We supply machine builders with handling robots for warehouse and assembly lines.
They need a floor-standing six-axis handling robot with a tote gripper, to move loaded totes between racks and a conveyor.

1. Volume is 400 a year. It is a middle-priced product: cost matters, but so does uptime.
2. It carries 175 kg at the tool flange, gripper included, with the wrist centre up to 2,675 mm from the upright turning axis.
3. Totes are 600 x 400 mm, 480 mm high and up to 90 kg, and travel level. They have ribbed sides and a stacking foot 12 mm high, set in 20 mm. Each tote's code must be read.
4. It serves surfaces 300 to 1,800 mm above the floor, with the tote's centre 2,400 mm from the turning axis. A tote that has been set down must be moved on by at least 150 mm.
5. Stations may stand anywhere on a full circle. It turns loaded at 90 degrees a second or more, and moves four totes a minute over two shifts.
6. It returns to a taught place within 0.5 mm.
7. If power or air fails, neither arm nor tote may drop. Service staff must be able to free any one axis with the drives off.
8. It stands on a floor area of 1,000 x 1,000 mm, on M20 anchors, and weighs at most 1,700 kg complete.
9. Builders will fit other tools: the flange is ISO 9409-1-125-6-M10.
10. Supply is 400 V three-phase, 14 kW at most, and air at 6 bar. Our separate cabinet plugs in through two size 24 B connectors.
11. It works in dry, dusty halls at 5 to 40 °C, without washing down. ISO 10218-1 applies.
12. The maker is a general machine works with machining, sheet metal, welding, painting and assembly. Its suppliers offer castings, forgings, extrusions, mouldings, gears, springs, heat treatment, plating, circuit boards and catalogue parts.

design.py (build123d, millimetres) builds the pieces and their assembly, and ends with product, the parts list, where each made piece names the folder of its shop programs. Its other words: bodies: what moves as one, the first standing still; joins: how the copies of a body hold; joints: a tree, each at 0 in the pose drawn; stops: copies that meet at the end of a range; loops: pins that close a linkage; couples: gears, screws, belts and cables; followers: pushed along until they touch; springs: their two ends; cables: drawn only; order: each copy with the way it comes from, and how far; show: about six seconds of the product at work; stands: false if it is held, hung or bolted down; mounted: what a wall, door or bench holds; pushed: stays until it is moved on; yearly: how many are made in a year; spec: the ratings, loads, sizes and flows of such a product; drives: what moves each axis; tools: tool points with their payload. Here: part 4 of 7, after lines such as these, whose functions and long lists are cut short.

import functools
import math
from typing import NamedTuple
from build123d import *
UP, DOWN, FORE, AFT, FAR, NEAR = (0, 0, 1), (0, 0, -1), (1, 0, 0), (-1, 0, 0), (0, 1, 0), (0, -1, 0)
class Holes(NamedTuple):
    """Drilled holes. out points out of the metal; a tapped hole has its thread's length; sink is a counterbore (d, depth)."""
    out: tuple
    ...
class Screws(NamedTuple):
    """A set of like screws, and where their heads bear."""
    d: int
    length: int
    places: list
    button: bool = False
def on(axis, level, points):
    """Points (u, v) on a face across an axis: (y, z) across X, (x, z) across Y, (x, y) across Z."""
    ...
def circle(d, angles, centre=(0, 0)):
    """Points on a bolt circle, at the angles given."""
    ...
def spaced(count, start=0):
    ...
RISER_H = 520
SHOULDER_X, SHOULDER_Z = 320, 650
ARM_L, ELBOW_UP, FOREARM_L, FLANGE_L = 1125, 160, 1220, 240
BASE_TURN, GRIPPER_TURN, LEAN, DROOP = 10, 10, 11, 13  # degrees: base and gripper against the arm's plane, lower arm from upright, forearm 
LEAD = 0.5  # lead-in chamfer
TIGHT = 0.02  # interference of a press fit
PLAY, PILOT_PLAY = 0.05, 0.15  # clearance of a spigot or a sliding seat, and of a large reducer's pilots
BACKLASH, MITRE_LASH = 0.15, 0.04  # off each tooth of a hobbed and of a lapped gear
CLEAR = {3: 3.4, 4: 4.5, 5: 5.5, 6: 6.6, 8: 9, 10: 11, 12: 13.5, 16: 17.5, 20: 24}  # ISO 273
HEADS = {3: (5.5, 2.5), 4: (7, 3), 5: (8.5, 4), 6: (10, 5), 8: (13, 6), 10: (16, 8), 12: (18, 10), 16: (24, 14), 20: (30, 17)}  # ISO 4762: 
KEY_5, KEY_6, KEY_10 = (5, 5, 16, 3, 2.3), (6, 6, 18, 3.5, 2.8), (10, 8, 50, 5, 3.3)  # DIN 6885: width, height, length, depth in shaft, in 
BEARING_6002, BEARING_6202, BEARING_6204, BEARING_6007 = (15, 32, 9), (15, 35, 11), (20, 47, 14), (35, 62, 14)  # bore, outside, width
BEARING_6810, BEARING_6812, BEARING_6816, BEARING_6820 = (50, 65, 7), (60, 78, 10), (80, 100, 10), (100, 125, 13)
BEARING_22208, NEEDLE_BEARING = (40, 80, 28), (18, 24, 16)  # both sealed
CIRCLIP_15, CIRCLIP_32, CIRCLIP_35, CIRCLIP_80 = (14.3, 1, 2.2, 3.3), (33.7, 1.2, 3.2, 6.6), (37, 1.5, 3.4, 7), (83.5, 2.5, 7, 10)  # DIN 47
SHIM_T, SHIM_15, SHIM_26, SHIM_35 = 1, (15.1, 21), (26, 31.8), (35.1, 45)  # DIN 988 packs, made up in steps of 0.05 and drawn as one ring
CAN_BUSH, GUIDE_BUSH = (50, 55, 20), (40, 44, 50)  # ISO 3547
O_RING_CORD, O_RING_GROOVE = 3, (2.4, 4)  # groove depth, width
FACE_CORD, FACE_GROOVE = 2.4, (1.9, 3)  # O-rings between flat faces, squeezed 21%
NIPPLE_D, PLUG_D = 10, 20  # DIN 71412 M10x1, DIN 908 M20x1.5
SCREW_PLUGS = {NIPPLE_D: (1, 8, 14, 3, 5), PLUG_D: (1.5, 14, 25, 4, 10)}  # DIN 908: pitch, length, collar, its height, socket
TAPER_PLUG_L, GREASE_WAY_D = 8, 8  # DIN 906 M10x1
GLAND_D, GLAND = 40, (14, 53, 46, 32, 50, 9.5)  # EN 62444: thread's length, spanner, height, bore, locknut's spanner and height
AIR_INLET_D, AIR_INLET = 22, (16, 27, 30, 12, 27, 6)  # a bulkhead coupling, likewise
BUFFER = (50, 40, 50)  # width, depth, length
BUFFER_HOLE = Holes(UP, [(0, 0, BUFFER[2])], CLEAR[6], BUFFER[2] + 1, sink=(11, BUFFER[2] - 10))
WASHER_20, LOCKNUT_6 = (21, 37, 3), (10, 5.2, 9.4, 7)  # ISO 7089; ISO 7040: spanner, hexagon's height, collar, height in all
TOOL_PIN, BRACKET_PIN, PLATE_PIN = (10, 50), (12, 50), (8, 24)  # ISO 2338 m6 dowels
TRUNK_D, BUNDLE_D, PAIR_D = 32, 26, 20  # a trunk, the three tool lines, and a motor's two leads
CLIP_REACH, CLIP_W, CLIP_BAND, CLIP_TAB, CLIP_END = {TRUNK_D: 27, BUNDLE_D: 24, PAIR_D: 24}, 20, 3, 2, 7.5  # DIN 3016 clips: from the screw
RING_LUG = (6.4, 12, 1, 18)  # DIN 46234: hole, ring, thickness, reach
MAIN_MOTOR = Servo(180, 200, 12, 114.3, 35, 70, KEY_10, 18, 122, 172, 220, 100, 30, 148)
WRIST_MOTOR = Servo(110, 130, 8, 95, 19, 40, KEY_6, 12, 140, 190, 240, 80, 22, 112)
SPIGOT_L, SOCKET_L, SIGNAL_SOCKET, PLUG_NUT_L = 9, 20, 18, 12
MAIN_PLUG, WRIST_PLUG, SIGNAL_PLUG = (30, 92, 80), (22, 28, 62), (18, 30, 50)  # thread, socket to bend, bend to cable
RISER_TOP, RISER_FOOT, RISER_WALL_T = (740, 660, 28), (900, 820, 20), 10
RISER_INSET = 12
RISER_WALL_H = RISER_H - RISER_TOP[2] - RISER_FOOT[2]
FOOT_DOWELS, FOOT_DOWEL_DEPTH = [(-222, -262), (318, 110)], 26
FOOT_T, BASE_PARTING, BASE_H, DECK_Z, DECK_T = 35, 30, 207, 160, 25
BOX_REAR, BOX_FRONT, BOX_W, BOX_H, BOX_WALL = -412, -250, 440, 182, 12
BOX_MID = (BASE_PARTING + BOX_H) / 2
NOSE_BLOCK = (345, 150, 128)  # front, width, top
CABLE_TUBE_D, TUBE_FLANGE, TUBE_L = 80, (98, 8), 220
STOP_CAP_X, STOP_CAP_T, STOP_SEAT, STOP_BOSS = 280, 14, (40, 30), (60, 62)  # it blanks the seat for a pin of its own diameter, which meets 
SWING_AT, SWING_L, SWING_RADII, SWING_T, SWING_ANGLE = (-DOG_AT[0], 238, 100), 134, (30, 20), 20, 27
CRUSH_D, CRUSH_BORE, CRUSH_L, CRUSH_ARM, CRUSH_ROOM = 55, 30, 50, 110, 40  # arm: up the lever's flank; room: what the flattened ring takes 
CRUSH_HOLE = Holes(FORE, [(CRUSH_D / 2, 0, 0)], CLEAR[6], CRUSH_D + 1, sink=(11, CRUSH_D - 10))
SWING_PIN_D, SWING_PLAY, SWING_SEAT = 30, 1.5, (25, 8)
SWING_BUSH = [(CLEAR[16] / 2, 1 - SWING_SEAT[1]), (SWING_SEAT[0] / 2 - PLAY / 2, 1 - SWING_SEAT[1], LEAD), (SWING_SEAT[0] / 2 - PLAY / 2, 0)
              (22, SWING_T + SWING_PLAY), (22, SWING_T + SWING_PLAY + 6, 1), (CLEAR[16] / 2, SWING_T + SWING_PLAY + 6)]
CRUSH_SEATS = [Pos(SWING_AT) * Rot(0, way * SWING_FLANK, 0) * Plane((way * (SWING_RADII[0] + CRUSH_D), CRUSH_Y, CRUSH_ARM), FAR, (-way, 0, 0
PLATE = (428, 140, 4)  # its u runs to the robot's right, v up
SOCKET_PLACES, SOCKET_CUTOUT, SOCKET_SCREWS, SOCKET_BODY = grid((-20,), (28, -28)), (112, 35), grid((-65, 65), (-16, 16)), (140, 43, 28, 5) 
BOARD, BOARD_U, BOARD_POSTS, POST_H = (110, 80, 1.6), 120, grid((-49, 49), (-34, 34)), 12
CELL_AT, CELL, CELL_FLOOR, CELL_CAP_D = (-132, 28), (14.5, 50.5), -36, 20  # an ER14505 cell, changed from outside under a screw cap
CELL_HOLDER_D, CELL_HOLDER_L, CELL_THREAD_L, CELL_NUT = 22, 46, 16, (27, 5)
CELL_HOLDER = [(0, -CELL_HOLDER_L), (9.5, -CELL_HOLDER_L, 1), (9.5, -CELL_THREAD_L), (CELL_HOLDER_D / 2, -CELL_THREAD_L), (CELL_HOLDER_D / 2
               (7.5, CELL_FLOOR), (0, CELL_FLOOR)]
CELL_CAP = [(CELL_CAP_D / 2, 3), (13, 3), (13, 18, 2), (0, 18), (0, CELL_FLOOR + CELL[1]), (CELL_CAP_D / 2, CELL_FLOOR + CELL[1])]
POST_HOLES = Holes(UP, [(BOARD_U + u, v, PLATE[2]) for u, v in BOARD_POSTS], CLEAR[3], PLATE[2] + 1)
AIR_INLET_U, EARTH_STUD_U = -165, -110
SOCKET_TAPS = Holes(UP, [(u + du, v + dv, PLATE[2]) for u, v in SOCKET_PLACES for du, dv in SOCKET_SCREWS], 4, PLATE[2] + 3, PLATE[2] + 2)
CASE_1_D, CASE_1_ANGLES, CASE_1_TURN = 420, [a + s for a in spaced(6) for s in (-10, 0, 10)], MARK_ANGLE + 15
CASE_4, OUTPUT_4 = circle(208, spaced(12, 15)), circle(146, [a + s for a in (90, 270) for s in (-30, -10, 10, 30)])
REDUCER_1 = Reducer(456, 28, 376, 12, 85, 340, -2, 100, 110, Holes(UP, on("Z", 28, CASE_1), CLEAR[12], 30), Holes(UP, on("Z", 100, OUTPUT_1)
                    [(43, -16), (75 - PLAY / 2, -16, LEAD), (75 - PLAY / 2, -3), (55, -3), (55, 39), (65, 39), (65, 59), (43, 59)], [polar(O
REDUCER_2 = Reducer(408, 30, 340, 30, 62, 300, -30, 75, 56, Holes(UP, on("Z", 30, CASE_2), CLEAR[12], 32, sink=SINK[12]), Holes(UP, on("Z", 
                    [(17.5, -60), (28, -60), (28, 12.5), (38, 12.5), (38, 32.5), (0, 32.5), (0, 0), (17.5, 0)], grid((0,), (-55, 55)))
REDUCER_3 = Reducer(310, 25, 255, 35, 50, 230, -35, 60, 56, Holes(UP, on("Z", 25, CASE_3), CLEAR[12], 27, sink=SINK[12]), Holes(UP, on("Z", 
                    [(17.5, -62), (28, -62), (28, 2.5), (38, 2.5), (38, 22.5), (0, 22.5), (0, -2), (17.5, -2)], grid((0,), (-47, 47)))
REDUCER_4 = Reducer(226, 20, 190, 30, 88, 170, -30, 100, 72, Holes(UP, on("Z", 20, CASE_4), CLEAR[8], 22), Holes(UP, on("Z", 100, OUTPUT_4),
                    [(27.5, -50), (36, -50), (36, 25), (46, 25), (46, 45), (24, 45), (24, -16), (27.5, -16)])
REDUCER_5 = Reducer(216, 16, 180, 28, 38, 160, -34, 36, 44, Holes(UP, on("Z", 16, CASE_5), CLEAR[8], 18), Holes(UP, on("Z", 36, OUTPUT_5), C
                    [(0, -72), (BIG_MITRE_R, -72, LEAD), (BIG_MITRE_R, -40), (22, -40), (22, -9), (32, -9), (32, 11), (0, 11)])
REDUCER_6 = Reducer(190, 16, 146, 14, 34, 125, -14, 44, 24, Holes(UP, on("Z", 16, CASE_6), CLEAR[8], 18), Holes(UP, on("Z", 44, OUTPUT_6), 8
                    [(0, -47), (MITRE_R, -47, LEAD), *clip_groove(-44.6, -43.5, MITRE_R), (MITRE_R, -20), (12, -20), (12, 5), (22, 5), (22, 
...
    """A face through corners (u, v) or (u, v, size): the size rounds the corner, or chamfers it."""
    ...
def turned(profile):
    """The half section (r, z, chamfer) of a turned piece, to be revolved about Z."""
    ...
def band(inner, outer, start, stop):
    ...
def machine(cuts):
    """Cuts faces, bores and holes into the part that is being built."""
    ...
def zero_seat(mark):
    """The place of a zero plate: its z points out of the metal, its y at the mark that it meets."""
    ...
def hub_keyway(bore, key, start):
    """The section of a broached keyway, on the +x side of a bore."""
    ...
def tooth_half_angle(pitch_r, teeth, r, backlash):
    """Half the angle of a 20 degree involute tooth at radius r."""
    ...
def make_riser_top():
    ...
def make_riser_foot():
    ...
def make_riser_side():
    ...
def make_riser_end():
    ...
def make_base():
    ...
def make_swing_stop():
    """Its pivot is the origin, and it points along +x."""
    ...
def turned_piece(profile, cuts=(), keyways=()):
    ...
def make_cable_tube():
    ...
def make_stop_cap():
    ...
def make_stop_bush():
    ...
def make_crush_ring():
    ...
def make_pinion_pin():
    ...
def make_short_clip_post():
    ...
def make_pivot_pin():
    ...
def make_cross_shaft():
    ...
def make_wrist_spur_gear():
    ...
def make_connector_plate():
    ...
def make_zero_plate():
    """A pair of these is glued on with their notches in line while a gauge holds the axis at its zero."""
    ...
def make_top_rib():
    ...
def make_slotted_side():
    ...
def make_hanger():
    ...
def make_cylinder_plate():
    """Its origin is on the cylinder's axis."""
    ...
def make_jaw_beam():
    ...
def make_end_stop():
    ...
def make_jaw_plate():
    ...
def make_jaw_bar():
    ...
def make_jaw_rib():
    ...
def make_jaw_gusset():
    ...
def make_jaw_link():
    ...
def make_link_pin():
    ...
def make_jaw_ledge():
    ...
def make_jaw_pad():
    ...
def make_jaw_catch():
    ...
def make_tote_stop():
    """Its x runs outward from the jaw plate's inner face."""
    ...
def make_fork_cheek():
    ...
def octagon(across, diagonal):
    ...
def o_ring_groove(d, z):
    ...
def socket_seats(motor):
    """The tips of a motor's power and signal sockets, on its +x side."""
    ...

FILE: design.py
def servo_stator(motor):
    """Flange, finned frame and brake case; the shaft points to +z."""
    across, diagonal, journal = motor.frame - 4, motor.circle - 1.5 * motor.screw - 5, motor.shaft / 2 + PLAY
    with BuildPart() as stator:
        with BuildSketch():
            RectangleRounded(motor.frame, motor.frame, 1.2 * motor.screw)
            with Locations(circle(motor.circle, spaced(4, 45))):
                Circle(CLEAR[motor.screw] / 2, mode=Mode.SUBTRACT)
        extrude(amount=-motor.flange_t)
        extrude(octagon(across, diagonal), motor.brake_l, dir=DOWN)
        chamfer(stator.faces().sort_by(Axis.Z)[0].edges(), motor.frame / 25)
        with BuildSketch(plan(-motor.flange_t - 6)):
            with PolarLocations(across / 2, 4):
                with Locations((0, -motor.frame / 7), (0, motor.frame / 7)):
                    Rectangle(4, motor.frame / 30)
        extrude(amount=motor.flange_t + 12 - motor.stator_l, mode=Mode.SUBTRACT)
        with BuildSketch(plan(-motor.stator_l)):  # seam of the brake case
            Circle(motor.frame)
            add(octagon(across - 3, diagonal - 3), mode=Mode.SUBTRACT)
        extrude(amount=-1.5, mode=Mode.SUBTRACT)
        revolve(turned([(0, 0), (motor.spigot / 2 - PLAY / 2, 0), (motor.spigot / 2 - PLAY / 2, SPIGOT_L, LEAD), (0, SPIGOT_L)]), Axis.Z)
        revolve(o_ring_groove(motor.spigot, SPIGOT_L / 2), Axis.Z, mode=Mode.SUBTRACT)
        power = socket_seats(motor)[0]
        with BuildSketch(facing(FORE, power)):
            Circle(motor.socket / 2)
        extrude(amount=-SOCKET_L)
        with BuildSketch(facing(FORE, power).offset(4 - SOCKET_L)):
            RectangleRounded(motor.socket + 6, motor.socket + 6, 4)
        extrude(amount=-8)
        core, case = 0.28 * motor.frame + 0.5, 0.4 * motor.frame
        revolve(turned([(0, SPIGOT_L), (journal, SPIGOT_L), (journal, -motor.flange_t), (core, -motor.flange_t), (core, 12 - motor.stator_l), (journal, 12 - motor.stator_l),
                        (journal, -motor.stator_l - 4), (case, -motor.stator_l - 4), (case, 8 - motor.brake_l), (journal, 8 - motor.brake_l), (journal, -motor.brake_l), (0, -motor.brake_l)]), Axis.Z, mode=Mode.SUBTRACT)
    return stator.part


def servo_rotor(motor):
    """Keyed shaft, magnet core, brake disc and code disc."""
    r, core, disc = motor.shaft / 2, 0.28 * motor.frame, (motor.stator_l + motor.brake_l) / 2
    width, height, length, depth, _ = motor.key
    with BuildPart() as rotor:
        revolve(turned([(0, motor.shaft_l), (r, motor.shaft_l, 1), (r, -motor.flange_t - PLAY), (core, -motor.flange_t - PLAY), (core, 12 + PLAY - motor.stator_l), (r, 12 + PLAY - motor.stator_l),
                        (r, -motor.brake_l - 12), (0, -motor.brake_l - 12)]), Axis.Z)
        revolve(band(0, 0.6 * motor.frame, -disc - 2, -disc + 2), Axis.Z)
        revolve(band(0, 0.6 * motor.cap, -motor.brake_l - 12, -motor.brake_l - 10), Axis.Z)
        with BuildSketch(end(r - depth)):
            with Locations((0, motor.shaft_l - 3 - length / 2)):
                SlotOverall(length, width, rotation=90)
        extrude(amount=height)
    return rotor.part


def servo_brake(motor):
    """Magnet and spring plate, on either side of the rotor's disc."""
    disc = (motor.stator_l + motor.brake_l) / 2
    with BuildPart() as brake:
        revolve(band(motor.shaft + 4, 0.8 * motor.frame, 8 - motor.brake_l, -motor.stator_l - 4), Axis.Z)
        revolve(band(0, 0.6 * motor.frame + 2, -disc - 2.2, -disc + 2.2), Axis.Z, mode=Mode.SUBTRACT)
    return brake.part


def servo_encoder(motor):
    signal = socket_seats(motor)[1]
    with BuildPart() as encoder:
        with BuildSketch(plan(-motor.brake_l)):
            RectangleRounded(motor.cap, motor.cap, 0.38 * motor.cap)
        extrude(amount=motor.brake_l - motor.length)
        fillet(encoder.faces().sort_by(Axis.Z)[0].edges(), 8)
        with BuildSketch(plan(-motor.brake_l)):
            RectangleRounded(motor.cap + 12, motor.cap + 12, 0.3 * motor.cap)
        extrude(amount=-6)
        with BuildSketch(plan(-motor.length)):  # field of the rating plate
            RectangleRounded(0.5 * motor.cap, 0.36 * motor.cap, 3)
        extrude(amount=1, mode=Mode.SUBTRACT)
        with BuildSketch(facing(FORE, signal)):
            Circle(SIGNAL_SOCKET / 2)
        extrude(amount=-SOCKET_L - 4)
        revolve(band(0, 0.6 * motor.cap + 2, -motor.brake_l - 14, -motor.brake_l), Axis.Z, mode=Mode.SUBTRACT)
    return encoder.part


def angled_plug(size):
    """Its nut screws on to a socket whose tip is at z = 0; the cable leaves along +x."""
    d, rise, reach = size
    r = d / 2 + 1
    with BuildPart() as plug:
        revolve(turned([(d / 2, -PLUG_NUT_L), (r + 3, -PLUG_NUT_L, 1), (r + 3, 8, 1), (r, 8), (r, rise), (0, rise), (0, 0), (d / 2, 0)]), Axis.Z)
        with BuildSketch(side(-r - 1)):
            with Locations((0, rise)):
                RectangleRounded(2 * r + 2, 2 * r + 2, r / 2)
        extrude(amount=-2 * r - 2)
        revolve(seat(FORE, (0, 0, rise)) * turned([(0, 0), (r, 0), (r, reach - 20), (r + 2, reach - 20, 1), (r + 2, reach - 8, 1), (r - 2, reach - 8), (r - 3, reach), (0, reach)]), Axis((0, 0, rise), FORE))
    return plug.part


def pilot_play(d):
    return PILOT_PLAY if d > 200 else PLAY


def reducer_case(reducer, cuts=()):
    """The pin ring, with the outer tracks of the main bearing."""
    pilot, bore = (reducer.pilot - pilot_play(reducer.pilot)) / 2, reducer.output / 2 + PLAY / 2
    with BuildPart() as case:
        revolve(turned([(bore, -reducer.pilot_l), (pilot, -reducer.pilot_l, 1), (pilot, 0), (reducer.flange / 2, 0, LEAD), (reducer.flange / 2, reducer.flange_t, 1), (pilot, reducer.flange_t),
                        (pilot, reducer.body_end, LEAD), (bore, reducer.body_end)]), Axis.Z)
        revolve(band(0, 2 * bore + 10, 2 - PLAY, reducer.flange_t - 2 + PLAY), Axis.Z, mode=Mode.SUBTRACT)
        revolve(o_ring_groove(reducer.pilot, -reducer.pilot_l / 2), Axis.Z, mode=Mode.SUBTRACT)
        machine([reducer.case_holes, *cuts])
    return case.part


def reducer_output(reducer):
    """The carrier, with the room in which the input runs and the ways by which grease passes through it."""
    r, journal, through = (reducer.output - pilot_play(reducer.output)) / 2, reducer.bore / 2 + PLAY, min(p[0] for p in reducer.input)
    top = max(p[1] for p in reducer.input)
    collar = max(p[0] for p in reducer.input if p[1] == top)
    bottom = min(p[1] for p in reducer.input if p[0] == collar)
    with BuildPart() as output:
        revolve(turned([(journal, reducer.back), (r, reducer.back, LEAD), (r, reducer.front, LEAD), (through, reducer.front), (through, top + PLAY), (collar + PLAY, top + PLAY), (collar + PLAY, bottom - PLAY), (journal, bottom - PLAY)]), Axis.Z)
        revolve(band(2 * r - 2, 2 * r + 10, 2, reducer.flange_t - 2), Axis.Z)
        machine([reducer.output_holes, Holes(UP, on("Z", reducer.front, reducer.grease_ways), GREASE_WAY_D, reducer.front - reducer.back + 1)])
    return output.part


def keyed_input(reducer, bore, key):
    """An input gear with a keyed bore."""
    start, stop = (f(p[1] for p in reducer.input if p[0] == bore / 2) for f in (min, max))
    with BuildPart() as sleeve:
        revolve(turned(reducer.input), Axis.Z)
        extrude(hub_keyway(bore, key, start), stop - start, dir=UP, mode=Mode.SUBTRACT)
    return sleeve.part


def mitre_gear(size, key, cuts=(), keyed=0, nose=()):
    """One of a pair of straight mitre gears; its back lies on z = 0 and its apex above."""
    module, teeth, face, apex, bore, hub, boss = size
    pitch_r, slant = module * teeth / 2, math.sqrt(0.5)
    toe = 1 - face * slant / pitch_r

    def cone(h, scale=1.0):
        return scale * (pitch_r + h * slant), apex - scale * (pitch_r - h * slant)

    def gap(scale):
        back_r, back_teeth, corners = pitch_r / slant, teeth / slant, []
        for h in (-1.25 * module, -0.4 * module, 0.4 * module, 1.3 * module):
            a = math.pi / back_teeth - tooth_half_angle(back_r, back_teeth, back_r + h, MITRE_LASH)
            r, z = cone((back_r + h) * math.cos(a) - back_r, scale)
            corners.append((r, scale * (back_r + h) * math.sin(a), z))
        return Wire.make_polygon(corners + [(r, -t, z) for r, t, z in reversed(corners)])

    heel, front = cone(-2 * module), cone(-2 * module, toe)
    with BuildPart() as gear:
        revolve(turned([(bore / 2, 0, LEAD), (boss / 2, 0), (boss / 2, 1), (hub / 2, 1), (hub / 2, heel[1]), heel, cone(module), cone(module, toe), front, ((boss if nose else bore) / 2, front[1]), *nose]), Axis.Z)
        space = Solid.make_loft([gap(toe - 0.05), gap(1.05)], ruled=True)
        add([Rot(0, 0, a) * space for a in spaced(teeth, 180 / teeth)], mode=Mode.SUBTRACT)
        extrude(hub_keyway(bore, key, 0), keyed or front[1], dir=UP, mode=Mode.SUBTRACT)
        machine(cuts)
    return gear.part


# ================================================================ bought: bearings, seals and fasteners
def bearing_rings(size):
    """Inner and outer ring; the outer carries the balls and seals."""
    bore, outside, width = size
    split, track = bore + 0.32 * (outside - bore), 0.06 * (outside - bore)
    with BuildPart() as inner:
        revolve(turned([(bore / 2, 0, 0.3), (split / 2, 0), (split / 2, width), (bore / 2, width, 0.3)]), Axis.Z)
        revolve(band(split - track, outside, 0.35 * width - PLAY / 2, 0.65 * width + PLAY / 2), Axis.Z, mode=Mode.SUBTRACT)
    with BuildPart() as outer:
        land = (outside - 0.25 * (outside - bore)) / 2
        revolve(turned([(land, 0), (outside / 2, 0, 0.3), (outside / 2, width, 0.3), (land, width)]), Axis.Z)
        revolve(band(split + PLAY, outside, 0.3, width - 0.3), Axis.Z)
        revolve(band(split - track + PLAY, outside, 0.35 * width, 0.65 * width), Axis.Z)
    return inner.part, outer.part


def plain_ring(bore, outside, length):
    with BuildPart() as ring:
        revolve(band(bore, outside, 0, length), Axis.Z)
    return ring.part


def circlip(size, inside):
    groove, thickness, width, gap = size
    outside = groove if inside else groove + 2 * width
    with BuildPart() as clip:
        with BuildSketch():
            Circle(outside / 2)
            Circle(outside / 2 - width, mode=Mode.SUBTRACT)
            Rectangle(gap, outside, align=(Align.CENTER, Align.MAX), mode=Mode.SUBTRACT)
        extrude(amount=thickness)
    return clip.part


def o_ring_bore(spigot):
    return round(spigot - 2 * O_RING_GROOVE[0], 1)


@functools.cache
def o_ring(spigot):
    with BuildPart() as ring:
        Torus((o_ring_bore(spigot) + O_RING_CORD) / 2, O_RING_CORD / 2)
    return ring.part


def laid_o_ring(line):
    """A round O-ring as it lies in a groove of another shape."""
    path = line.outer_wire()
    with BuildPart() as ring:
        with BuildSketch(Plane(path @ 0, z_dir=path % 0)):
            Circle(FACE_CORD / 2)
        sweep(path=path)
    return ring.part


def dowel(size):
    d, length = size
    return turned_piece([(0, 0), (d / 2, 0, d / 10), (d / 2, length, d / 10), (0, length)])


def pipe_clip(d):
    """Its screw stands on the origin, and the cable runs along y."""
    r, reach = d / 2 + CLIP_BAND, CLIP_REACH[d]
    with BuildPart() as clip:
        with BuildSketch(Plane.XZ):
            with Locations((-reach, 0)):
                Rectangle(reach + CLIP_END, CLIP_TAB, align=(Align.MIN, Align.MIN))
            with Locations((-reach, r)):
                Circle(r)
                Circle(d / 2, mode=Mode.SUBTRACT)
        extrude(amount=CLIP_W / 2, both=True)
        Cylinder(4.2, 3 * CLIP_TAB, mode=Mode.SUBTRACT)
    return clip.part


def rubber_buffer():
    with BuildPart() as block:
        with BuildSketch():
            RectangleRounded(*BUFFER[:2], 2)
        extrude(amount=BUFFER[2])
        machine([BUFFER_HOLE])
    return block.part


def tool_plug():
    thread_d, thread_l, d, length = TOOL_PLUG
    return turned_piece([(0, -thread_l), (thread_d / 2, -thread_l, LEAD), (thread_d / 2, 0), (d / 2, 0, LEAD), (d / 2, length, 1), (0, length)])


def ring_lug():
    """Its barrel points along +x."""
    hole, ring, thickness, reach = RING_LUG
    with BuildPart() as lug:
        with BuildSketch():
            Circle(ring / 2)
            Rectangle(reach, ring / 2, align=(Align.MIN, Align.CENTER))
            Circle(hole / 2, mode=Mode.SUBTRACT)
        extrude(amount=thickness)
        with BuildSketch(end(reach)):
            with Locations((0, 3)):
                Circle(2.8)
        extrude(amount=-8)
    return lug.part


def lip_seal(size):
    bore, outside, width = size
    return turned_piece([(bore / 2 + 2, 0), (outside / 2, 0, LEAD), (outside / 2, width, LEAD), (outside / 2 - 2.5, width), (outside / 2 - 2.5, 3), (bore / 2 + 3, 3), (bore / 2 + 3, width - 0.5), (bore / 2 + 2, width - 0.5), (bore / 2, width - 2.5), (bore / 2, width - 3), (bore / 2 + 2, 3)])


def sealing_cap():
    r, width = END_CAP[0] / 2, END_CAP[1]
    return turned_piece([(r - 3, 0), (r, 0, 1), (r, width, LEAD), (0, width), (0, width - 2.5), (r - 3, width - 2.5)])


def grommet_ring():
    hole, bore, lips = GROMMET
    return turned_piece([(bore / 2, -2.2, LEAD), (lips / 2, -2.2, 1), (lips / 2, 0), (hole / 2, 0), (hole / 2, COVER_T), (lips / 2, COVER_T), (lips / 2, COVER_T + 2.2, 1), (bore / 2, COVER_T + 2.2, LEAD)])


def parallel_key(size):
    with BuildPart() as key:
        with BuildSketch():
            SlotOverall(size[2], size[0])
        extrude(amount=size[1])
    return key.part


def hexagon(across, z):
    with BuildSketch(plan(z)) as shape:
        RegularPolygon(across / 2, 6, major_radius=False)
    return shape.sketch


def socketed(profile, across, top, depth):
    """A turned fastener with a hexagon socket."""
    socket = hexagon(across, top)
    with BuildPart() as fastener:
        revolve(turned(profile), Axis.Z)
        extrude(socket, -depth, mode=Mode.SUBTRACT)
    return fastener.part


@functools.cache
def screw_shape(d, length, button):
    """ISO 4762, or ISO 7380 with a button head."""
    head, key = HEADS[d]
    shank = [(0, -length), (d / 2, -length, min(0.1 * d, 0.6)), (d / 2, 0)]
    if button:
        return socketed([*shank, (0.875 * d, 0), (0.875 * d, 0.12 * d), (0.7 * d, 0.36 * d), (0.4 * d, 0.55 * d), (0, 0.55 * d)], key - 1, 0.55 * d, 0.35 * d)
    return socketed([*shank, (head / 2, 0), (head / 2, d, 0.1 * d), (0, d)], key, d, 0.55 * d)


def screw(screws):
    return screw_shape(screws.d, screws.length, screws.button)


def set_screw(d, length):
    return socketed([(0, -length), (d / 2, -length, 0.1 * d), (d / 2, 0), (0, 0)], d / 2, 0, 3)


def screw_plug(d):
    _, length, collar, height, key = SCREW_PLUGS[d]
    return socketed([(0, -length), (d / 2, -length, LEAD), (d / 2, 0), (collar / 2, 0), (collar / 2, height, LEAD), (0, height)], key, height, 5)


def hexagon_piece(across, z, height, profile=(), bore=0):
    flats = hexagon(across, z)
    with BuildPart() as piece:
        extrude(flats, height)
        if profile:
            revolve(turned(profile), Axis.Z)
        if bore:
            Cylinder(bore / 2, 200, mode=Mode.SUBTRACT)
    return piece.part


def locknut(size, thread_d):
    across, height, collar_d, top = size
    return hexagon_piece(across, 0, height, [(0, height), (collar_d / 2, height), (collar_d / 2, top, 1), (0, top)], thread_d)


def grease_nipple():
    return hexagon_piece(11, 0, 3, [(0, -5.5), (NIPPLE_D / 2, -5.5, LEAD), (NIPPLE_D / 2, 0), (3.2, 3), (2.4, 6), (3.25, 8), (2.2, 10.5), (0, 10.5)])


def gland_body(d, size):
    length, across, height, bore = size[:4]
    r = 0.48 * across
    return hexagon_piece(across, 0, height / 4, [(0, -length), (d / 2, -length, LEAD), (d / 2, 0), (r - 2, 1), (r - 2, 0.3 * height), (r, 0.3 * height), (r, height, 0.16 * across), (0, height)], bore)


def gland_nut(d, size):
    across, height = size[4:]
    return hexagon_piece(across, -height, height, bore=d)


def panel_socket():
    w, h, height, foot = SOCKET_BODY
    with BuildPart() as socket:
        with BuildSketch():
            RectangleRounded(w, h, 4)
            with Locations(SOCKET_SCREWS):
                Circle(CLEAR[4] / 2, mode=Mode.SUBTRACT)
        extrude(amount=foot)
        with BuildSketch():
            RectangleRounded(w - 20, h, 5)
        extrude(amount=height)
        with BuildSketch():
            RectangleRounded(SOCKET_CUTOUT[0] - 1, SOCKET_CUTOUT[1] - 1, 2)
        extrude(amount=-PLATE[2] - 8)
        with BuildSketch(plan(height)):
            RectangleRounded(*SOCKET_CUTOUT, 2)
        extrude(amount=-12, mode=Mode.SUBTRACT)
    return socket.part


# ================================================================ bought: the gripper's units
def rail_section(rail, play):
    w, h = rail.width / 2 + play, rail.height
    half = [(w, -play), (w, 0.45 * h), (w - 2.7, 0.58 * h), (w - 2.7, 0.68 * h), (w, 0.8 * h), (w, h + play)]
    return outline(half + [(-u, v) for u, v in reversed(half)])


def rail_bores(rail, length):
    return Holes(UP, [(u, 0, rail.height) for u in rail_holes(rail, length)], rail.screw + 1, rail.height + 1, sink=rail.sink)


def profile_rail(rail, length):
    with BuildPart() as bar:
        extrude(end(-length / 2) * rail_section(rail, 0), length, dir=FORE)
        machine([rail_bores(rail, length)])
    return bar.part


def rail_carriage(rail):
    length, width, steel, clearance = rail.block
    with BuildPart() as carriage:
        with Locations((0, 0, rail.top)):
            Box(steel, width, rail.top - clearance, align=(Align.CENTER, Align.CENTER, Align.MAX))
        with Locations((0, 0, rail.top - 1.3)):
            Box(length, width - 1.4, rail.top - clearance - 1.3, align=(Align.CENTER, Align.CENTER, Align.MAX))
        extrude(end(-length) * rail_section(rail, PLAY), 2 * length, dir=FORE, mode=Mode.SUBTRACT)
        machine([rail.taps])
    return carriage.part


def cylinder_body():
    """The rod comes out of the face z = 0."""
    square, length, _, rod, _ = CYLINDER
    with BuildPart() as body:
        with BuildSketch():
            RectangleRounded(square, square, 6)
        extrude(amount=-length)
        revolve(turned([(0, 0), (rod / 2 + PLAY, 0), (rod / 2 + PLAY, -15), (25, -15), (25, -30 - JAW_STROKE), (0, -30 - JAW_STROKE)]), Axis.Z, mode=Mode.SUBTRACT)
        machine([CYLINDER_HOLES, JAW_SWITCH_TAPS])
    return body.part


def cylinder_rod():
    """Drawn run out."""
    r, tip = CYLINDER[3] / 2, CYLINDER[4] + JAW_STROKE
    return turned_piece([(0, -30), (25 - PLAY, -30), (25 - PLAY, -15), (r, -15), (r, tip, LEAD), (0, tip)], [ROD_END_TAP])


def rodless_barrel():
    with BuildPart() as barrel:
        with BuildSketch(end(RODLESS_X[0])):
            with Locations((RODLESS_Y, RODLESS_Z)):
                Circle(RODLESS_D / 2)
        extrude(amount=RODLESS_X[1] - RODLESS_X[0])
        for x, length in zip(RODLESS_X, (RODLESS_ENDS[0], -RODLESS_ENDS[1])):
            with BuildSketch(end(x)):
                with Locations((RODLESS_Y, BED_SEAT_Z)):
                    RectangleRounded(RODLESS_W, BED_SEAT_Z - RODLESS_Z + 32, 3, align=(Align.CENTER, Align.MAX))
            extrude(amount=length)
        with BuildSketch(end(RODLESS_X[0])):
            with Locations((RODLESS_Y - RODLESS_W / 2, BED_SEAT_Z)):
                Rectangle(*SWITCH_RAIL, align=(Align.MIN, Align.MAX))
        extrude(amount=RODLESS_X[1] - RODLESS_X[0])
        machine([RODLESS_HOLES, FORK_SWITCH_TAPS])
    return barrel.part


def rodless_slider():
    with BuildPart() as slider:
        with BuildSketch(end(SLIDER_X)):
            with Locations((RODLESS_Y, RODLESS_Z)):
                Circle(SLIDER[1] / 2)
                Rectangle(SLIDER[1], RODLESS_Z - FORK_Z, align=(Align.CENTER, Align.MAX))
                Circle(RODLESS_D / 2 + 2 * PLAY, mode=Mode.SUBTRACT)
        extrude(amount=SLIDER[0] / 2, both=True)
        machine([SLIDER_TAPS])
    return slider.part


def cylinder_switch():
    """Its lead leaves at -x."""
    with BuildPart() as switch:
        with BuildSketch():
            RectangleRounded(*SWITCH[:2], 1)
        extrude(amount=SWITCH[2])
        machine([SWITCH_HOLE])
    return switch.part


def tote_sensor():
    """Its face is at z = 0, its locknut against the back of the plate."""
    return hexagon_piece(17, -JAW_RIB_T - 4, 4, [(0, -SENSOR_L), (SENSOR_TAP.d / 2, -SENSOR_L, 2), (SENSOR_TAP.d / 2, 0, LEAD), (0, 0)])


def hung_box(size, at, top, *holes):
    with BuildPart() as case:
        with Locations((*at, top)):
            Box(*size, align=(Align.CENTER, Align.CENTER, Align.MAX))
        fillet(case.edges(), 4)
        machine(holes)
    return case.part


# ================================================================ where everything stands
RISER_AT = Rot(0, 0, BASE_TURN)
TURRET_AT = Pos(0, 0, RISER_H)
BASE_AT = TURRET_AT * RISER_AT
ARM_AT = TURRET_AT * Pos(SHOULDER_X, 0, SHOULDER_Z) * Rot(0, LEAN, 0)
ELBOW_AT = ARM_AT * Pos(0, 0, ARM_L) * Rot(0, DROOP - LEAN, 0)
FOREARM_AT = ELBOW_AT * seat(FORE, (0, 0, ELBOW_UP))
WRIST_AT = FOREARM_AT * Pos(0, 0, FOREARM_L)
BEND_AT = ELBOW_AT * Pos(FOREARM_L, 0, ELBOW_UP)
TILT_AT = BEND_AT * Rot(0, 90 - DROOP, 0)
GRIPPER_AT = Pos((TILT_AT * Pos(FLANGE_L, 0, 0)).position) * Rot(0, 0, GRIPPER_TURN)


def half_pitch(teeth):
    return 180 / teeth


def seats(frame, holes, proud=0):
    """Where the heads of screws bear on these holes."""
    return [frame * seat(holes.out, at) * Pos(0, 0, proud - (holes.sink[1] if holes.sink else 0)) for at in holes.at]


def pattern(frame, z, points):
    return [frame * Pos(u, v, z) for u, v in points]


def clip_pair(place):
    """Two clips under one screw, back to back."""
    return [place, place * Pos(0, 0, CLIP_TAB) * Rot(0, 0, 180)]


def key_seats(frame, keyways):
    return [frame * seat(FORE, (way.d / 2 - way.key[3], 0, way.z), 90) for way in keyways]


# base
RISER_MID = RISER_FOOT[2] + RISER_WALL_H / 2
RISER_SIDES_AT = [RISER_AT * seat(out, (0, out[1] * (RISER_TOP[1] / 2 - RISER_INSET - RISER_WALL_T), RISER_MID)) for out in (NEAR, FAR)]
RISER_ENDS_AT = [RISER_AT * seat(out, (out[0] * (RISER_TOP[0] / 2 - RISER_INSET - RISER_WALL_T), 0, RISER_MID)) for out in (AFT, FORE)]
PLATE_PLACE = BASE_AT * seat(AFT, (BOX_REAR, 0, BOX_MID), 180)
BOARD_AT = PLATE_PLACE * Pos(BOARD_U, 0, -POST_H - BOARD[2])
SOCKETS_AT = pattern(PLATE_PLACE, PLATE[2], SOCKET_PLACES)
CELL_HOLDER_AT = PLATE_PLACE * Pos(*CELL_AT, PLATE[2])
EARTH_LUGS_AT = [seats(BASE_AT, EARTH_TAP)[0] * Rot(0, 0, 180), PLATE_PLACE * seat(DOWN, (EARTH_STUD_U, 0, 0), 90)]
CRUSH_RINGS_AT = [BASE_AT * place * Plane((0, 0, CRUSH_D / 2), UP, FORE).location for place in CRUSH_SEATS]
SWING_PLACE = BASE_AT * seat(FAR, SWING_AT)

# reducers: case, output and input of axes 1 to 6
SPUR_PHASE = 90 - DROOP + half_pitch(SMALL_MITRE[1])
REDUCERS = {1: REDUCER_1, 2: REDUCER_2, 3: REDUCER_3, 4: REDUCER_4, 5: REDUCER_5, 6: REDUCER_6}
CASE_AT = {1: TURRET_AT * seat(DOWN, (0, 0, SKIRT_Z), -CASE_1_TURN), 2: TURRET_AT * seat(FAR, (SHOULDER_X, RING_2_Y[1], SHOULDER_Z)), 3: ELBOW_AT * seat(FAR, (0, RING_3_Y[1], 0)),
           4: FOREARM_AT * Pos(0, 0, BELL_X), 5: TILT_AT * seat(FAR, (0, CHEEK_FAR[1], 0)), 6: TILT_AT * seat(FORE, (CASE_6_X, 0, 0))}
OUTPUT_AT = {1: BASE_AT * seat(DOWN, (0, 0, SKIRT_Z)), 2: ARM_AT * seat(FAR, (0, RING_2_Y[1], 0)), 3: ARM_AT * seat(FAR, (0, RING_3_Y[1], ARM_L)),
             4: CASE_AT[4], 5: BEND_AT * seat(FAR, (0, CHEEK_FAR[1], 0)), 6: GRIPPER_AT * seat(DOWN, (0, 0, FLANGE_L - CASE_6_X))}
INPUT_AT = {**CASE_AT, 1: TURRET_AT * seat(DOWN, (0, 0, SKIRT_Z), -MOTOR_1_ANGLE), 5: OUTPUT_AT[5] * Rot(0, 0, -half_pitch(BIG_MITRE[1])), 6: CASE_AT[6] * Rot(0, 0, half_pitch(SMALL_MITRE[1]) - SPUR_PHASE)}

# motors of axes 1 to 6: stator, rotor, and the turn of power and signal plug on their sockets
MOTORS = {n: MAIN_MOTOR if n < 4 else WRIST_MOTOR for n in range(1, 7)}
MOTOR_FACE = {1: TURRET_AT * seat(DOWN, (*MOTOR_1_AT, MOTOR_1_Z)), 2: TURRET_AT * seat(FAR, (SHOULDER_X, MOTOR_2_Y, SHOULDER_Z)), 3: ELBOW_AT * seat(FAR, (0, MOTOR_3_Y, 0)),
              **{n: FOREARM_AT * Pos(*at, MOTORS_X) for n, at in zip((4, 5, 6), WRIST_MOTORS_AT)}}

STATOR_AT = {n: MOTOR_FACE[n] * Rot(0, 0, turn) for n, turn in zip(MOTORS, (180, 90, 180, 0, 180, 180))}
ROTOR_AT = {n: MOTOR_FACE[n] * Rot(0, 0, turn) for n, turn in zip(MOTORS, (half_pitch(PINION_1.teeth) - MOTOR_1_ANGLE, 0, 0, MOTOR_4_ANGLE, MOTOR_5_ANGLE, 0))}
POWER_PLUG_AT = {n: STATOR_AT[n] * seat(FORE, socket_seats(MOTORS[n])[0], turn) for n, turn in zip(MOTORS, (90, 0, 180, 180, 0, 0))}
SIGNAL_PLUG_AT = {n: STATOR_AT[n] * seat(FORE, socket_seats(MOTORS[n])[1], turn) for n, turn in zip(MOTORS, (180, 0, 180, 180, 0, 0))}
MAIN, WRIST = (1, 2, 3), (4, 5, 6)

# gear trains
CENTRE_GEAR_AT = TURRET_AT * seat(UP, (0, 0, CENTRE_GEAR_Z), MOTOR_1_ANGLE)
PINION_AT = {1: ROTOR_AT[1] * Pos(0, 0, SPIGOT_L + 3), **{n: ROTOR_AT[n] * Pos(0, 0, PINIONS_X - MOTORS_X) for n in WRIST}}
SHAFT_AT = {n: FOREARM_AT * Pos(0, 0, span[0]) for n, span in zip(WRIST, (SHAFT_4_X, SHAFT_5_X, SHAFT_6_X))}
PINION_PINS_AT = [TURRET_AT * Pos(*MOTOR_1_AT, SKIRT_Z), seats(ELBOW_AT, PINION_4_SEAT, -PINION_PIN_SEAT)[0]]
TRUNNION_AT = BEND_AT * seat(NEAR, turn=90)
CROSS_AT = [TILT_AT * seat(NEAR, (x, 0, 0), SPUR_PHASE) for x in (0, CROSS_X)]
IDLER_AT = TILT_AT * seat(NEAR, (IDLER_X, 0, 0), half_pitch(SPUR.teeth) - SPUR_PHASE)
BIG_MITRES_AT = [WRIST_AT * Pos(0, 0, -BIG_MITRE[3]), INPUT_AT[5] * seat(DOWN, (0, 0, BIG_MITRE[3] - CHEEK_FAR[1]))]
SMALL_MITRES_AT = [WRIST_AT * Pos(0, 0, -SMALL_MITRE[3]), *[at * seat(DOWN, (0, 0, SMALL_MITRE[3])) for at in CROSS_AT], INPUT_AT[6] * seat(DOWN, (0, 0, CROSS_X + SMALL_MITRE[3] - CASE_6_X))]
KEYS_6_AT = key_seats(SHAFT_AT[4], SHAFT_4_KEYS) + key_seats(SHAFT_AT[5], SHAFT_5_KEYS) + key_seats(SHAFT_AT[6], SHAFT_6_KEYS[:1]) + key_seats(INPUT_AT[5], INPUT_5_KEYS)
KEYS_5_AT = key_seats(SHAFT_AT[6], SHAFT_6_KEYS[1:]) + key_seats(CROSS_AT[0], CROSS_KEYS) + key_seats(CROSS_AT[1], CROSS_KEYS) + key_seats(INPUT_AT[6], INPUT_6_KEYS)
MITRE_CLIPS_AT = [at * Pos(0, 0, MITRE_CLIP) for at in SMALL_MITRES_AT]
MOTOR_PLATE_AT = FOREARM_AT * Pos(0, 0, MOTORS_X)
SIDE_COVER_AT = TILT_AT * seat(NEAR, (0, CHEEK_NEAR[0], 0))
REDUCER_COVER_AT = CASE_AT[5] * Pos(0, 0, REDUCER_5.body_end)
FLANGE_AT = OUTPUT_AT[6] * Pos(0, 0, REDUCER_6.front)

# balancer
CAN_AT = TURRET_AT * Pos(TRUNNION_X, CAN_Y, TRUNNION_Z) * Rot(0, 90 - CAN_RISE, 0)
LID_AT = CAN_AT * seat(DOWN, (0, 0, CAN_REAR))
SPRING_PLATE_AT = CAN_AT * Pos(0, 0, CRANK_REACH + PLATE_AT)
CRANK_PIN_AT = ARM_AT * seat(FAR, (-CRANK_R, PIN_Y, 0))
EYE_AT = CAN_AT * seat(FAR, (0, 0, CRANK_REACH), -90)
PIVOTS_AT = [TURRET_AT * seat(out, (TRUNNION_X, CAN_Y + out[1] * (EAR_GAP / 2 + EAR_T - EAR_RECESS[1]), TRUNNION_Z)) for out in (NEAR, FAR)]

BEARINGS = {  # size and places
    "Centre gear bearing": (BEARING_6820, [CENTRE_GEAR_AT * Pos(0, 0, 43)]),
    "Eye bearing": (BEARING_22208, [EYE_AT * Pos(0, 0, -BEARING_22208[2] / 2)]),
    "Thin bearing": (BEARING_6816, [FOREARM_AT * Pos(0, 0, GEARBOX_FRONT - WHEEL_4_SEAT), TRUNNION_AT * Pos(0, 0, CLIP_Z - BEARING_6816[2])]),
    "Bend wheel bearing": (BEARING_6812, [FOREARM_AT * Pos(0, 0, WHEEL_5_X)]),
    "Middle shaft bearing": (BEARING_6007, [WRIST_AT * Pos(0, 0, MITRE_BACK - BEARING_6007[2])]),
    "Hub bearing": (BEARING_6810, [FOREARM_AT * Pos(0, 0, WHEEL_4_X)]),
    "Pinion bearing": (BEARING_6204, [PINION_AT[n] * Pos(0, 0, gear.end - BEARING_6204[2]) for n, gear in ((1, PINION_1), (4, PINION_4))]),
    "Centre shaft bearing": (BEARING_6202, [SHAFT_AT[5] * Pos(0, 0, SHAFT_5_L)]),
    "Wrist bearing": (BEARING_6002, [at * Pos(0, 0, z) for at in CROSS_AT for z in (SMALL_SEAT, CROSS_COLLAR[1])] + [IDLER_AT * Pos(0, 0, 100)]),
}

# covers and fittings
FOOT_COVER_AT, HEAD_COVER_AT, WINDOW_COVER_AT = ARM_AT * seat(FAR, (0, FOOT_Y[1], 0)), ARM_AT * seat(FAR, (0, HEAD_Y[1], ARM_L)), ARM_AT * seat(WINDOW_OUT, WINDOW_AT)
CABLE_BRACKET_AT = FOREARM_AT * Pos(0, 0, FOREARM_FACE)
AIR_INLET_AT, ELBOW_GLAND_AT = PLATE_PLACE * Pos(AIR_INLET_U, 0, 0), CABLE_BRACKET_AT * Pos(*GLAND_AT, 0)
BASE_POST_AT = seats(BASE_AT, BASE_CLIP_TAP)[0] * Rot(0, 0, 90)
LONG_POST_AT, SHORT_POST_AT = (place * Rot(0, 0, turn) for place, turn in zip(seats(TURRET_AT, CLIP_POST_TAPS), (-40, 25)))
TRUNK_CLIPS_AT = [*clip_pair(BASE_POST_AT * Pos(0, 0, SHORT_POST_H + 2 * CLIP_TAB)), *clip_pair(LONG_POST_AT * Pos(0, 0, CLIP_POST_H)), *clip_pair(seats(MOTOR_PLATE_AT, TRUNK_CLIP_TAP)[0] * Rot(0, 0, -90))]
LEAD_CLIPS_AT = [*clip_pair(BASE_POST_AT * seat(DOWN, (0, 0, SHORT_POST_H + 2 * CLIP_TAB))), *clip_pair(SHORT_POST_AT * Pos(0, 0, SHORT_POST_H))]
HOSE_CLIPS_AT = [seats(FOREARM_AT, FOREARM_CLIP_TAP)[0] * Rot(0, 0, 35), seats(GRIPPER_AT, TOP_CLIP_TAP)[0] * Rot(0, 0, 90)]
BUFFERS_AT = [ARM_AT * place for stop in (FOOT_STOP, HEAD_STOP) for place in buffer_seats(stop)]
ZERO_PLATES_AT = [frame * zero_seat(mark) for frame, marks in zip((TURRET_AT, ARM_AT, ELBOW_AT, FOREARM_AT, WRIST_AT, TILT_AT), ZERO_MARKS.values()) for mark in marks]

# Grease goes in by a nipple at one end of each gear room, and the spent grease leaves by a plug at the other: through reducers 1 to 3 it passes from the motor's side to the output's.
NIPPLES_AT = [seats(frame, tap)[0] for frame, tap in ((TURRET_AT, NIPPLE_1_TAP), (TURRET_AT, NIPPLE_2_TAP), (ELBOW_AT, NIPPLE_3_TAP), (ELBOW_AT, NIPPLE_4_TAP),
                                                      (WRIST_AT, WRIST_PORTS[0]), (TILT_AT, TILT_PORTS[0]), (SIDE_COVER_AT, SIDE_PORTS[0]))]
OUTLETS_AT = [seats(frame, tap, -1.5)[0] for frame, tap in ((BASE_AT, OUTLET_1_TAP), (ELBOW_AT, OUTLET_4_TAP), (WRIST_AT, WRIST_PORTS[1]), (TILT_AT, TILT_PORTS[1]), (SIDE_COVER_AT, SIDE_PORTS[1]))]
VENTS_AT = seats(ARM_AT, FOOT_GREASE_TAPS) + seats(ARM_AT, HEAD_GREASE_TAPS)

# gripper: near side first, then far side
SIDES = (NEAR, FAR)
JAW_MID = JAW_BAR_Z - JAW_RIB_H / 2


def upright(y, thickness, x=0, z=0):
    """The place of a gripper plate that stands fore and aft, with its middle at y."""
    return GRIPPER_AT * seat(NEAR, (x, y + thickness / 2, z))


def across(x, thickness, y, z):
    return GRIPPER_AT * seat(FORE, (x - thickness / 2, y, z))


BEAMS_AT = [GRIPPER_AT * Pos(x, 0, BEAM_Z) for x in BEAMS_X]
JAW_RAILS_AT, JAW_CARRIAGES_AT = ([beam * seat(DOWN, (0, out[1] * y, -BEAM[2]), 90) for out in SIDES for beam in BEAMS_AT] for y in (JAW_RAIL_Y, CARRIAGE_Y))
FORK_RAILS_AT, FORK_CARRIAGES_AT = ([GRIPPER_AT * seat(DOWN, (x, out[1] * FORK_RAIL_AT[1], BED_SEAT_Z)) for out in SIDES] for x in (FORK_RAIL_AT[0], FORK_CARRIAGE_X))
END_STOPS_AT = [beam * seat(out, (0, out[1] * BEAM[1] / 2, 0), turn) for out, turn in zip(SIDES, (0, 180)) for beam in BEAMS_AT]
CYLINDERS_AT = [GRIPPER_AT * seat(out, (CYLINDER_X, out[1] * CYLINDER_FACE, CYLINDER_Z)) for out in SIDES]
TOTE_STOPS_AT = [GRIPPER_AT * Plane((JAW_X[0] - JAW_RIB_T * (out == FAR), out[1] * JAW_OPEN, 0), out, (out[1], 0, 0)).location for out in SIDES]
SENSORS_AT = [GRIPPER_AT * seat(FORE, (JAW_X[0], out[1] * (JAW_OPEN + SENSOR_TAP.at[0][0]), SENSOR_TAP.at[0][1])) for out in SIDES]
LEDGES_AT = [GRIPPER_AT * Pos(JAW_RIBS_X[1], out[1] * (JAW_OPEN + LEDGE[1] / 2 - LEDGE_W), JAW_BOTTOM) * Rot(0, 0, turn) for out, turn in zip(SIDES, (180, 0))]
TOOL_PLUGS_AT = seats(GRIPPER_AT, VALVE_PORTS) + seats(GRIPPER_AT, READER_PORT)
JAW_BARS_AT = [GRIPPER_AT * Pos(0, out[1] * CARRIAGE_Y, JAW_BAR_Z) for out in SIDES]
GUSSETS_AT = [GRIPPER_AT * Plane((x - out[1] * JAW_RIB_T / 2, out[1] * (JAW_OPEN + FRAME_T), JAW_BAR_Z + TOP_T), out, (out[1], 0, 0)).location for out in SIDES for x in GUSSETS_X]
SWITCHES_AT = [place * Rot(0, 0, -90) for at in CYLINDERS_AT for place in seats(at, JAW_SWITCH_TAPS)] + seats(GRIPPER_AT, FORK_SWITCH_TAPS)
LEVER_AT = BEAMS_AT[0] * Pos(0, 0, LINK_PLAY - LINK_PIN_L - BEAM[2]) * Rot(0, 0, LEVER_ANGLE)
LINKS_AT = [LEVER_AT * Rot(0, 0, turn) * Pos(LEVER_R, 0, LINK_PLAY - LINK_PIN_L) * Rot(0, 0, LINK_ANGLE - LEVER_ANGLE) for turn in (0, 180)]
LINK_BUSHES_AT = [LEVER_AT, *LINKS_AT, *[at * Pos(LINK_L, 0, 0) for at in LINKS_AT]]  # at the pivot, at the lever's ends, on the jaws
LINK_PINS_AT = [at * seat(DOWN, (0, 0, LINK_PIN_L - LINK_PLAY)) for at in LINK_BUSHES_AT[:3]] + [at * Pos(0, 0, -LINK_COLLAR - LINK_PLAY) for at in LINK_BUSHES_AT[3:]]


def motor_screws(n):
    return pattern(MOTOR_FACE[n] * seat(DOWN), MOTORS[n].flange_t, circle(MOTORS[n].circle, spaced(4, 45)))


SCREWS = {  # class 12.9 at the reducers, the stops and the balancer, but 10.9 in the aluminium tilting housing, else 8.8; all but the earth screws go in with thread locker
    "Base bolt": Screws(20, 65, seats(BASE_AT, BASE_BOLT_HOLES, WASHER_20[2])),
    "Deck screw": Screws(16, 50, seats(BASE_AT, DECK_HOLES)),
    "Stop cap screw": Screws(12, 60, seats(BASE_AT, STOP_CAP_TAP, STOP_SEAT[1] + STOP_CAP_T)),
    "Swing stop screw": Screws(16, 60, seats(BASE_AT, SWING_TAP, SWING_BUSH[-1][1])),
    "Crush ring screw": Screws(6, 20, [seats(at, CRUSH_HOLE)[0] for at in CRUSH_RINGS_AT]),
    "Base clip screw": Screws(8, 100, [TRUNK_CLIPS_AT[1] * Pos(0, 0, CLIP_TAB)]),
    "Plate screw": Screws(6, 12, seats(BASE_AT, PLATE_TAPS, PLATE[2]), True),
    "Socket screw": Screws(4, 10, seats(PLATE_PLACE, SOCKET_TAPS, SOCKET_BODY[3])),
    "Post screw": Screws(3, 8, seats(PLATE_PLACE, POST_HOLES)),
    "Board screw": Screws(3, 6, pattern(BOARD_AT * seat(DOWN), 0, BOARD_POSTS)),
    "Earth screw": Screws(6, 12, seats(BASE_AT, EARTH_TAP, RING_LUG[2])),
    "Earth stud": Screws(6, 16, [PLATE_PLACE * Pos(EARTH_STUD_U, 0, PLATE[2])], True),
    "Turret screw": Screws(12, 50, seats(CASE_AT[1], REDUCER_1.case_holes)),
    "Centre gear screw": Screws(8, 30, seats(CENTRE_GEAR_AT, CENTRE_GEAR_HOLES)),
    "Clip post screw": Screws(8, 120, [TRUNK_CLIPS_AT[3] * Pos(0, 0, CLIP_TAB)]),
    "Short post screw": Screws(8, 90, [LEAD_CLIPS_AT[3] * Pos(0, 0, CLIP_TAB)]),
    "Turret motor screw": Screws(12, 40, motor_screws(1)),
    "Shoulder motor screw": Screws(12, 35, motor_screws(2)),
    "Shoulder case screw": Screws(12, 40, seats(CASE_AT[2], REDUCER_2.case_holes)),
    "Arm foot screw": Screws(16, 55, seats(ARM_AT, FOOT_HOLES, -ARM_SPOT[1])),
    "Arm head screw": Screws(16, 45, seats(ARM_AT, HEAD_HOLES, -ARM_SPOT[1])),
    "Buffer screw": Screws(6, 20, [seats(at, BUFFER_HOLE)[0] for at in BUFFERS_AT]),
    "Foot cover screw": Screws(6, 12, seats(ARM_AT, FOOT_COVER_TAPS, COVER_T), True),
    "Head cover screw": Screws(6, 12, seats(ARM_AT, HEAD_COVER_TAPS, COVER_T), True),
    "Window screw": Screws(6, 12, seats(ARM_AT, WINDOW_TAPS, COVER_T), True),
    "Bracket screw": Screws(16, 55, seats(TURRET_AT, BRACKET_HOLES)),
    "Pivot screw": Screws(6, 16, [place for at in PIVOTS_AT for place in seats(at, PIVOT_HOLES)]),
    "Lid screw": Screws(6, 16, seats(CAN_AT, LID_TAPS, LID_T)),
    "Elbow case screw": Screws(12, 35, seats(CASE_AT[3], REDUCER_3.case_holes)),
    "Elbow motor screw": Screws(12, 35, motor_screws(3)),
    "Motor plate screw": Screws(8, 30, seats(MOTOR_PLATE_AT, MOTOR_PLATE_HOLES)),
    "Clip screw": Screws(8, 16, [place * Pos(0, 0, CLIP_TAB) for place in (TRUNK_CLIPS_AT[5], *HOSE_CLIPS_AT)]),
    "Wrist motor screw": Screws(8, 25, [place for n in WRIST for place in motor_screws(n)]),
    "Forearm screw": Screws(12, 40, [place for k, place in enumerate(seats(FOREARM_AT, FOREARM_HOLES)) if k not in BRACKET_SCREWS]),
    "Cable bracket screw": Screws(12, 45, [seats(FOREARM_AT, FOREARM_HOLES, BRACKET_SHEET)[k] for k in BRACKET_SCREWS]),
    "Roll case screw": Screws(8, 35, seats(CASE_AT[4], REDUCER_4.case_holes)),
    "Wrist body screw": Screws(10, 50, pattern(WRIST_AT, WRIST_SHOULDER, OUTPUT_4)),
    "Bend case screw": Screws(8, 40, seats(CASE_AT[5], REDUCER_5.case_holes)),
    "Bend output screw": Screws(10, 70, seats(OUTPUT_AT[5], REDUCER_5.output_holes)),
    "Reducer cover screw": Screws(5, 12, seats(REDUCER_COVER_AT, REDUCER_COVER_HOLES)),
    "Trunnion screw": Screws(6, 30, seats(TRUNNION_AT, TRUNNION_HOLES)),
    "Side cover screw": Screws(5, 35, seats(SIDE_COVER_AT, SIDE_COVER_HOLES)),
    "Flange case screw": Screws(8, 40, seats(CASE_AT[6], REDUCER_6.case_holes)),
    "Flange screw": Screws(8, 25, seats(FLANGE_AT, FLANGE_HOLES)),
    "Tool screw": Screws(10, 60, seats(GRIPPER_AT, TOP_HOLES)),
    "Beam screw": Screws(8, 30, seats(GRIPPER_AT, TOP_BEAM_HOLES)),
    "Jaw rail screw": Screws(6, 25, [place for at in JAW_RAILS_AT for place in seats(at, rail_bores(JAW_RAIL, JAW_RAIL_L))]),
    "Fork rail screw": Screws(5, 20, [place for at in FORK_RAILS_AT for place in seats(at, rail_bores(FORK_RAIL, FORK_RAIL_L))]),
    "End stop screw": Screws(6, 20, [place for at in END_STOPS_AT for place in seats(at, END_STOP_HOLES)]),
    "Cylinder screw": Screws(6, 100, [place for at in CYLINDERS_AT for place in seats(at, CYLINDER_HOLES)]),
    "Near jaw screw": Screws(6, 20, seats(JAW_BARS_AT[0], JAW_BAR_HOLES)),
    "Far jaw screw": Screws(6, 20, seats(JAW_BARS_AT[1], JAW_BAR_HOLES)),
    "Tote stop screw": Screws(5, 20, [GRIPPER_AT * seat(AFT, (JAW_X[0] - JAW_RIB_T, out[1] * (JAW_OPEN + FRAME_T / 2), z)) for out in SIDES for z in JAW_STOP_SCREWS_Z], True),
    "Rod screw": Screws(10, 25, [seats(at, ROD_END_TAP, FRAME_T)[0] for at in CYLINDERS_AT]),
    "Link screw": Screws(8, 30, [at * Pos(0, 0, LINK_PIN_L + WASHER_8[2]) for at in LINK_PINS_AT], True),
    "Switch screw": Screws(3, 10, [seats(at, SWITCH_HOLE)[0] for at in SWITCHES_AT]),
    "Rodless cylinder screw": Screws(6, 30, seats(GRIPPER_AT, RODLESS_HOLES)),
    "Fork screw": Screws(5, 10, [place for at in FORK_CARRIAGES_AT for place in seats(at, FORK_RAIL.taps, FORK_T)]),
    "Slider screw": Screws(6, 16, seats(GRIPPER_AT, SLIDER_TAPS, FORK_T)),
    "Valve screw": Screws(6, 20, seats(GRIPPER_AT, DECK_PLATE_HOLES)),

    "Reader screw": Screws(6, 20, seats(GRIPPER_AT, READER_HOLES)),
}


def screws(name):
    return [place * screw(SCREWS[name]) for place in SCREWS[name].places]


def rings(name, ring):
    """The inner (0) or outer (1) rings of these bearings."""
    size, places = BEARINGS[name]
    shape = bearing_rings(size)[ring]
    return [place * shape for place in places]


if __name__ == "__main__":
    riser_side, riser_end, pivot_pin, cross_shaft, wrist_spur_gear = make_riser_side(), make_riser_end(), make_pivot_pin(), make_cross_shaft(), make_wrist_spur_gear()
    main_stator, main_rotor, main_brake, main_encoder = (part(MAIN_MOTOR) for part in (servo_stator, servo_rotor, servo_brake, servo_encoder))
    wrist_stator, wrist_rotor, wrist_brake, wrist_encoder = (part(WRIST_MOTOR) for part in (servo_stator, servo_rotor, servo_brake, servo_encoder))
    main_plug, wrist_plug, signal_plug, socket = angled_plug(MAIN_PLUG), angled_plug(WRIST_PLUG), angled_plug(SIGNAL_PLUG), panel_socket()
    big_mitre, small_mitre, key_6, key_5 = mitre_gear(BIG_MITRE, KEY_6, [MITRE_GRUB], SHAFT_5_NOSE - BEARING_6007[2] - SHIM_T, MITRE_NOSE), mitre_gear(SMALL_MITRE, KEY_5), parallel_key(KEY_6), parallel_key(KEY_5)
    washer, can_bush, standoff, grub, nipple, vent = plain_ring(*WASHER_20), plain_ring(*CAN_BUSH), hexagon_piece(5.5, 0, POST_H, bore=3), set_screw(6, 8), grease_nipple(), screw_plug(NIPPLE_D)
    bore_clip, shaft_clip, drain, sensor = circlip(CIRCLIP_32, True), circlip(CIRCLIP_15, False), screw_plug(PLUG_D), tote_sensor()
    lug, mitre_grub, bracket_dowel, plate_dowel, taper_plug, buffer = ring_lug(), set_screw(8, 10), dowel(BRACKET_PIN), dowel(PLATE_PIN), set_screw(NIPPLE_D, TAPER_PLUG_L), rubber_buffer()
    trunk_clip, lead_clip, hose_clip, short_post, gland, grommet = pipe_clip(TRUNK_D), pipe_clip(PAIR_D), pipe_clip(BUNDLE_D), make_short_clip_post(), gland_body(GLAND_D, GLAND), grommet_ring()
    pinion_pin, zero_plate, needles, line_plug = make_pinion_pin(), make_zero_plate(), plain_ring(NEEDLE_BEARING[0] + PLAY, NEEDLE_BEARING[1] + 2 * TIGHT, NEEDLE_BEARING[2]), tool_plug()
    crush_ring, big_shim, small_shim, bearing_shim = make_crush_ring(), *(plain_ring(*size, SHIM_T) for size in (SHIM_35, SHIM_15, SHIM_26))
    top_rib, slotted_side, hanger, cylinder_plate, jaw_beam, end_stop = make_top_rib(), make_slotted_side(), make_hanger(), make_cylinder_plate(), make_jaw_beam(), make_end_stop()
    jaw_plate, jaw_bar, jaw_rib, jaw_ledge, tote_stop = make_jaw_plate(), make_jaw_bar(), make_jaw_rib(), make_jaw_ledge(), make_tote_stop()
    jaw_pad, jaw_catch, fork_cheek, jaw_carriage, fork_carriage = make_jaw_pad(), make_jaw_catch(), make_fork_cheek(), rail_carriage(JAW_RAIL), rail_carriage(FORK_RAIL)
    jaw_rail, fork_rail, cylinder, piston_rod = profile_rail(JAW_RAIL, JAW_RAIL_L), profile_rail(FORK_RAIL, FORK_RAIL_L), cylinder_body(), cylinder_rod()
    jaw_gusset, jaw_link, link_pin, link_bush, link_washer, switch = make_jaw_gusset(), make_jaw_link(), make_link_pin(), plain_ring(*LINK_BUSH), plain_ring(*WASHER_8), cylinder_switch()
    assembly = Compound(children=[
        RISER_AT * make_riser_foot(),  # Riser foot-1
        *[place * riser_side for place in RISER_SIDES_AT],  # Riser side
        *[place * riser_end for place in RISER_ENDS_AT],  # Riser end
        RISER_AT * Pos(0, 0, RISER_H - RISER_TOP[2]) * make_riser_top(),  # Riser top-1
        BASE_AT * make_base(),  # Base-1
        *[place * bracket_dowel for place in pattern(BASE_AT, -BRACKET_PIN[1] / 2, FOOT_DOWELS)],  # Base dowel
        *[place * washer for place in seats(BASE_AT, BASE_BOLT_HOLES)],  # Base washer
        BASE_AT * Pos(STOP_CAP_X, 0, NOSE_BLOCK[2]) * make_stop_cap(),  # Stop cap-1
        SWING_PLACE * Pos(0, 0, SWING_PLAY - LEAD) * Rot(0, 0, -90 - SWING_ANGLE) * make_swing_stop(),  # Swing stop-1
        SWING_PLACE * make_stop_bush(),  # Stop bush-1
        *[place * crush_ring for place in CRUSH_RINGS_AT],  # Crush ring
        BASE_AT * Pos(0, 0, DECK_Z - TUBE_FLANGE[1]) * make_cable_tube(),  # Cable tube-1
        PLATE_PLACE * make_connector_plate(),  # Connector plate-1
        SOCKETS_AT[0] * socket,  # Power socket-1
        SOCKETS_AT[1] * socket,  # Signal socket-1
        AIR_INLET_AT * Pos(0, 0, PLATE[2]) * gland_body(AIR_INLET_D, AIR_INLET),  # Air inlet-1
        AIR_INLET_AT * gland_nut(AIR_INLET_D, AIR_INLET),  # Air inlet nut-1
        CELL_HOLDER_AT * turned_piece(CELL_HOLDER),  # Cell holder-1
        CELL_HOLDER_AT * hexagon_piece(CELL_NUT[0], -PLATE[2] - CELL_NUT[1], CELL_NUT[1], bore=CELL_HOLDER_D),  # Cell holder nut-1
        CELL_HOLDER_AT * Pos(0, 0, CELL_FLOOR) * plain_ring(0, *CELL),  # Backup cell-1
        CELL_HOLDER_AT * turned_piece(CELL_CAP),  # Cell holder cap-1
        *[place * standoff for place in pattern(BOARD_AT, BOARD[2], BOARD_POSTS)],  # Board post
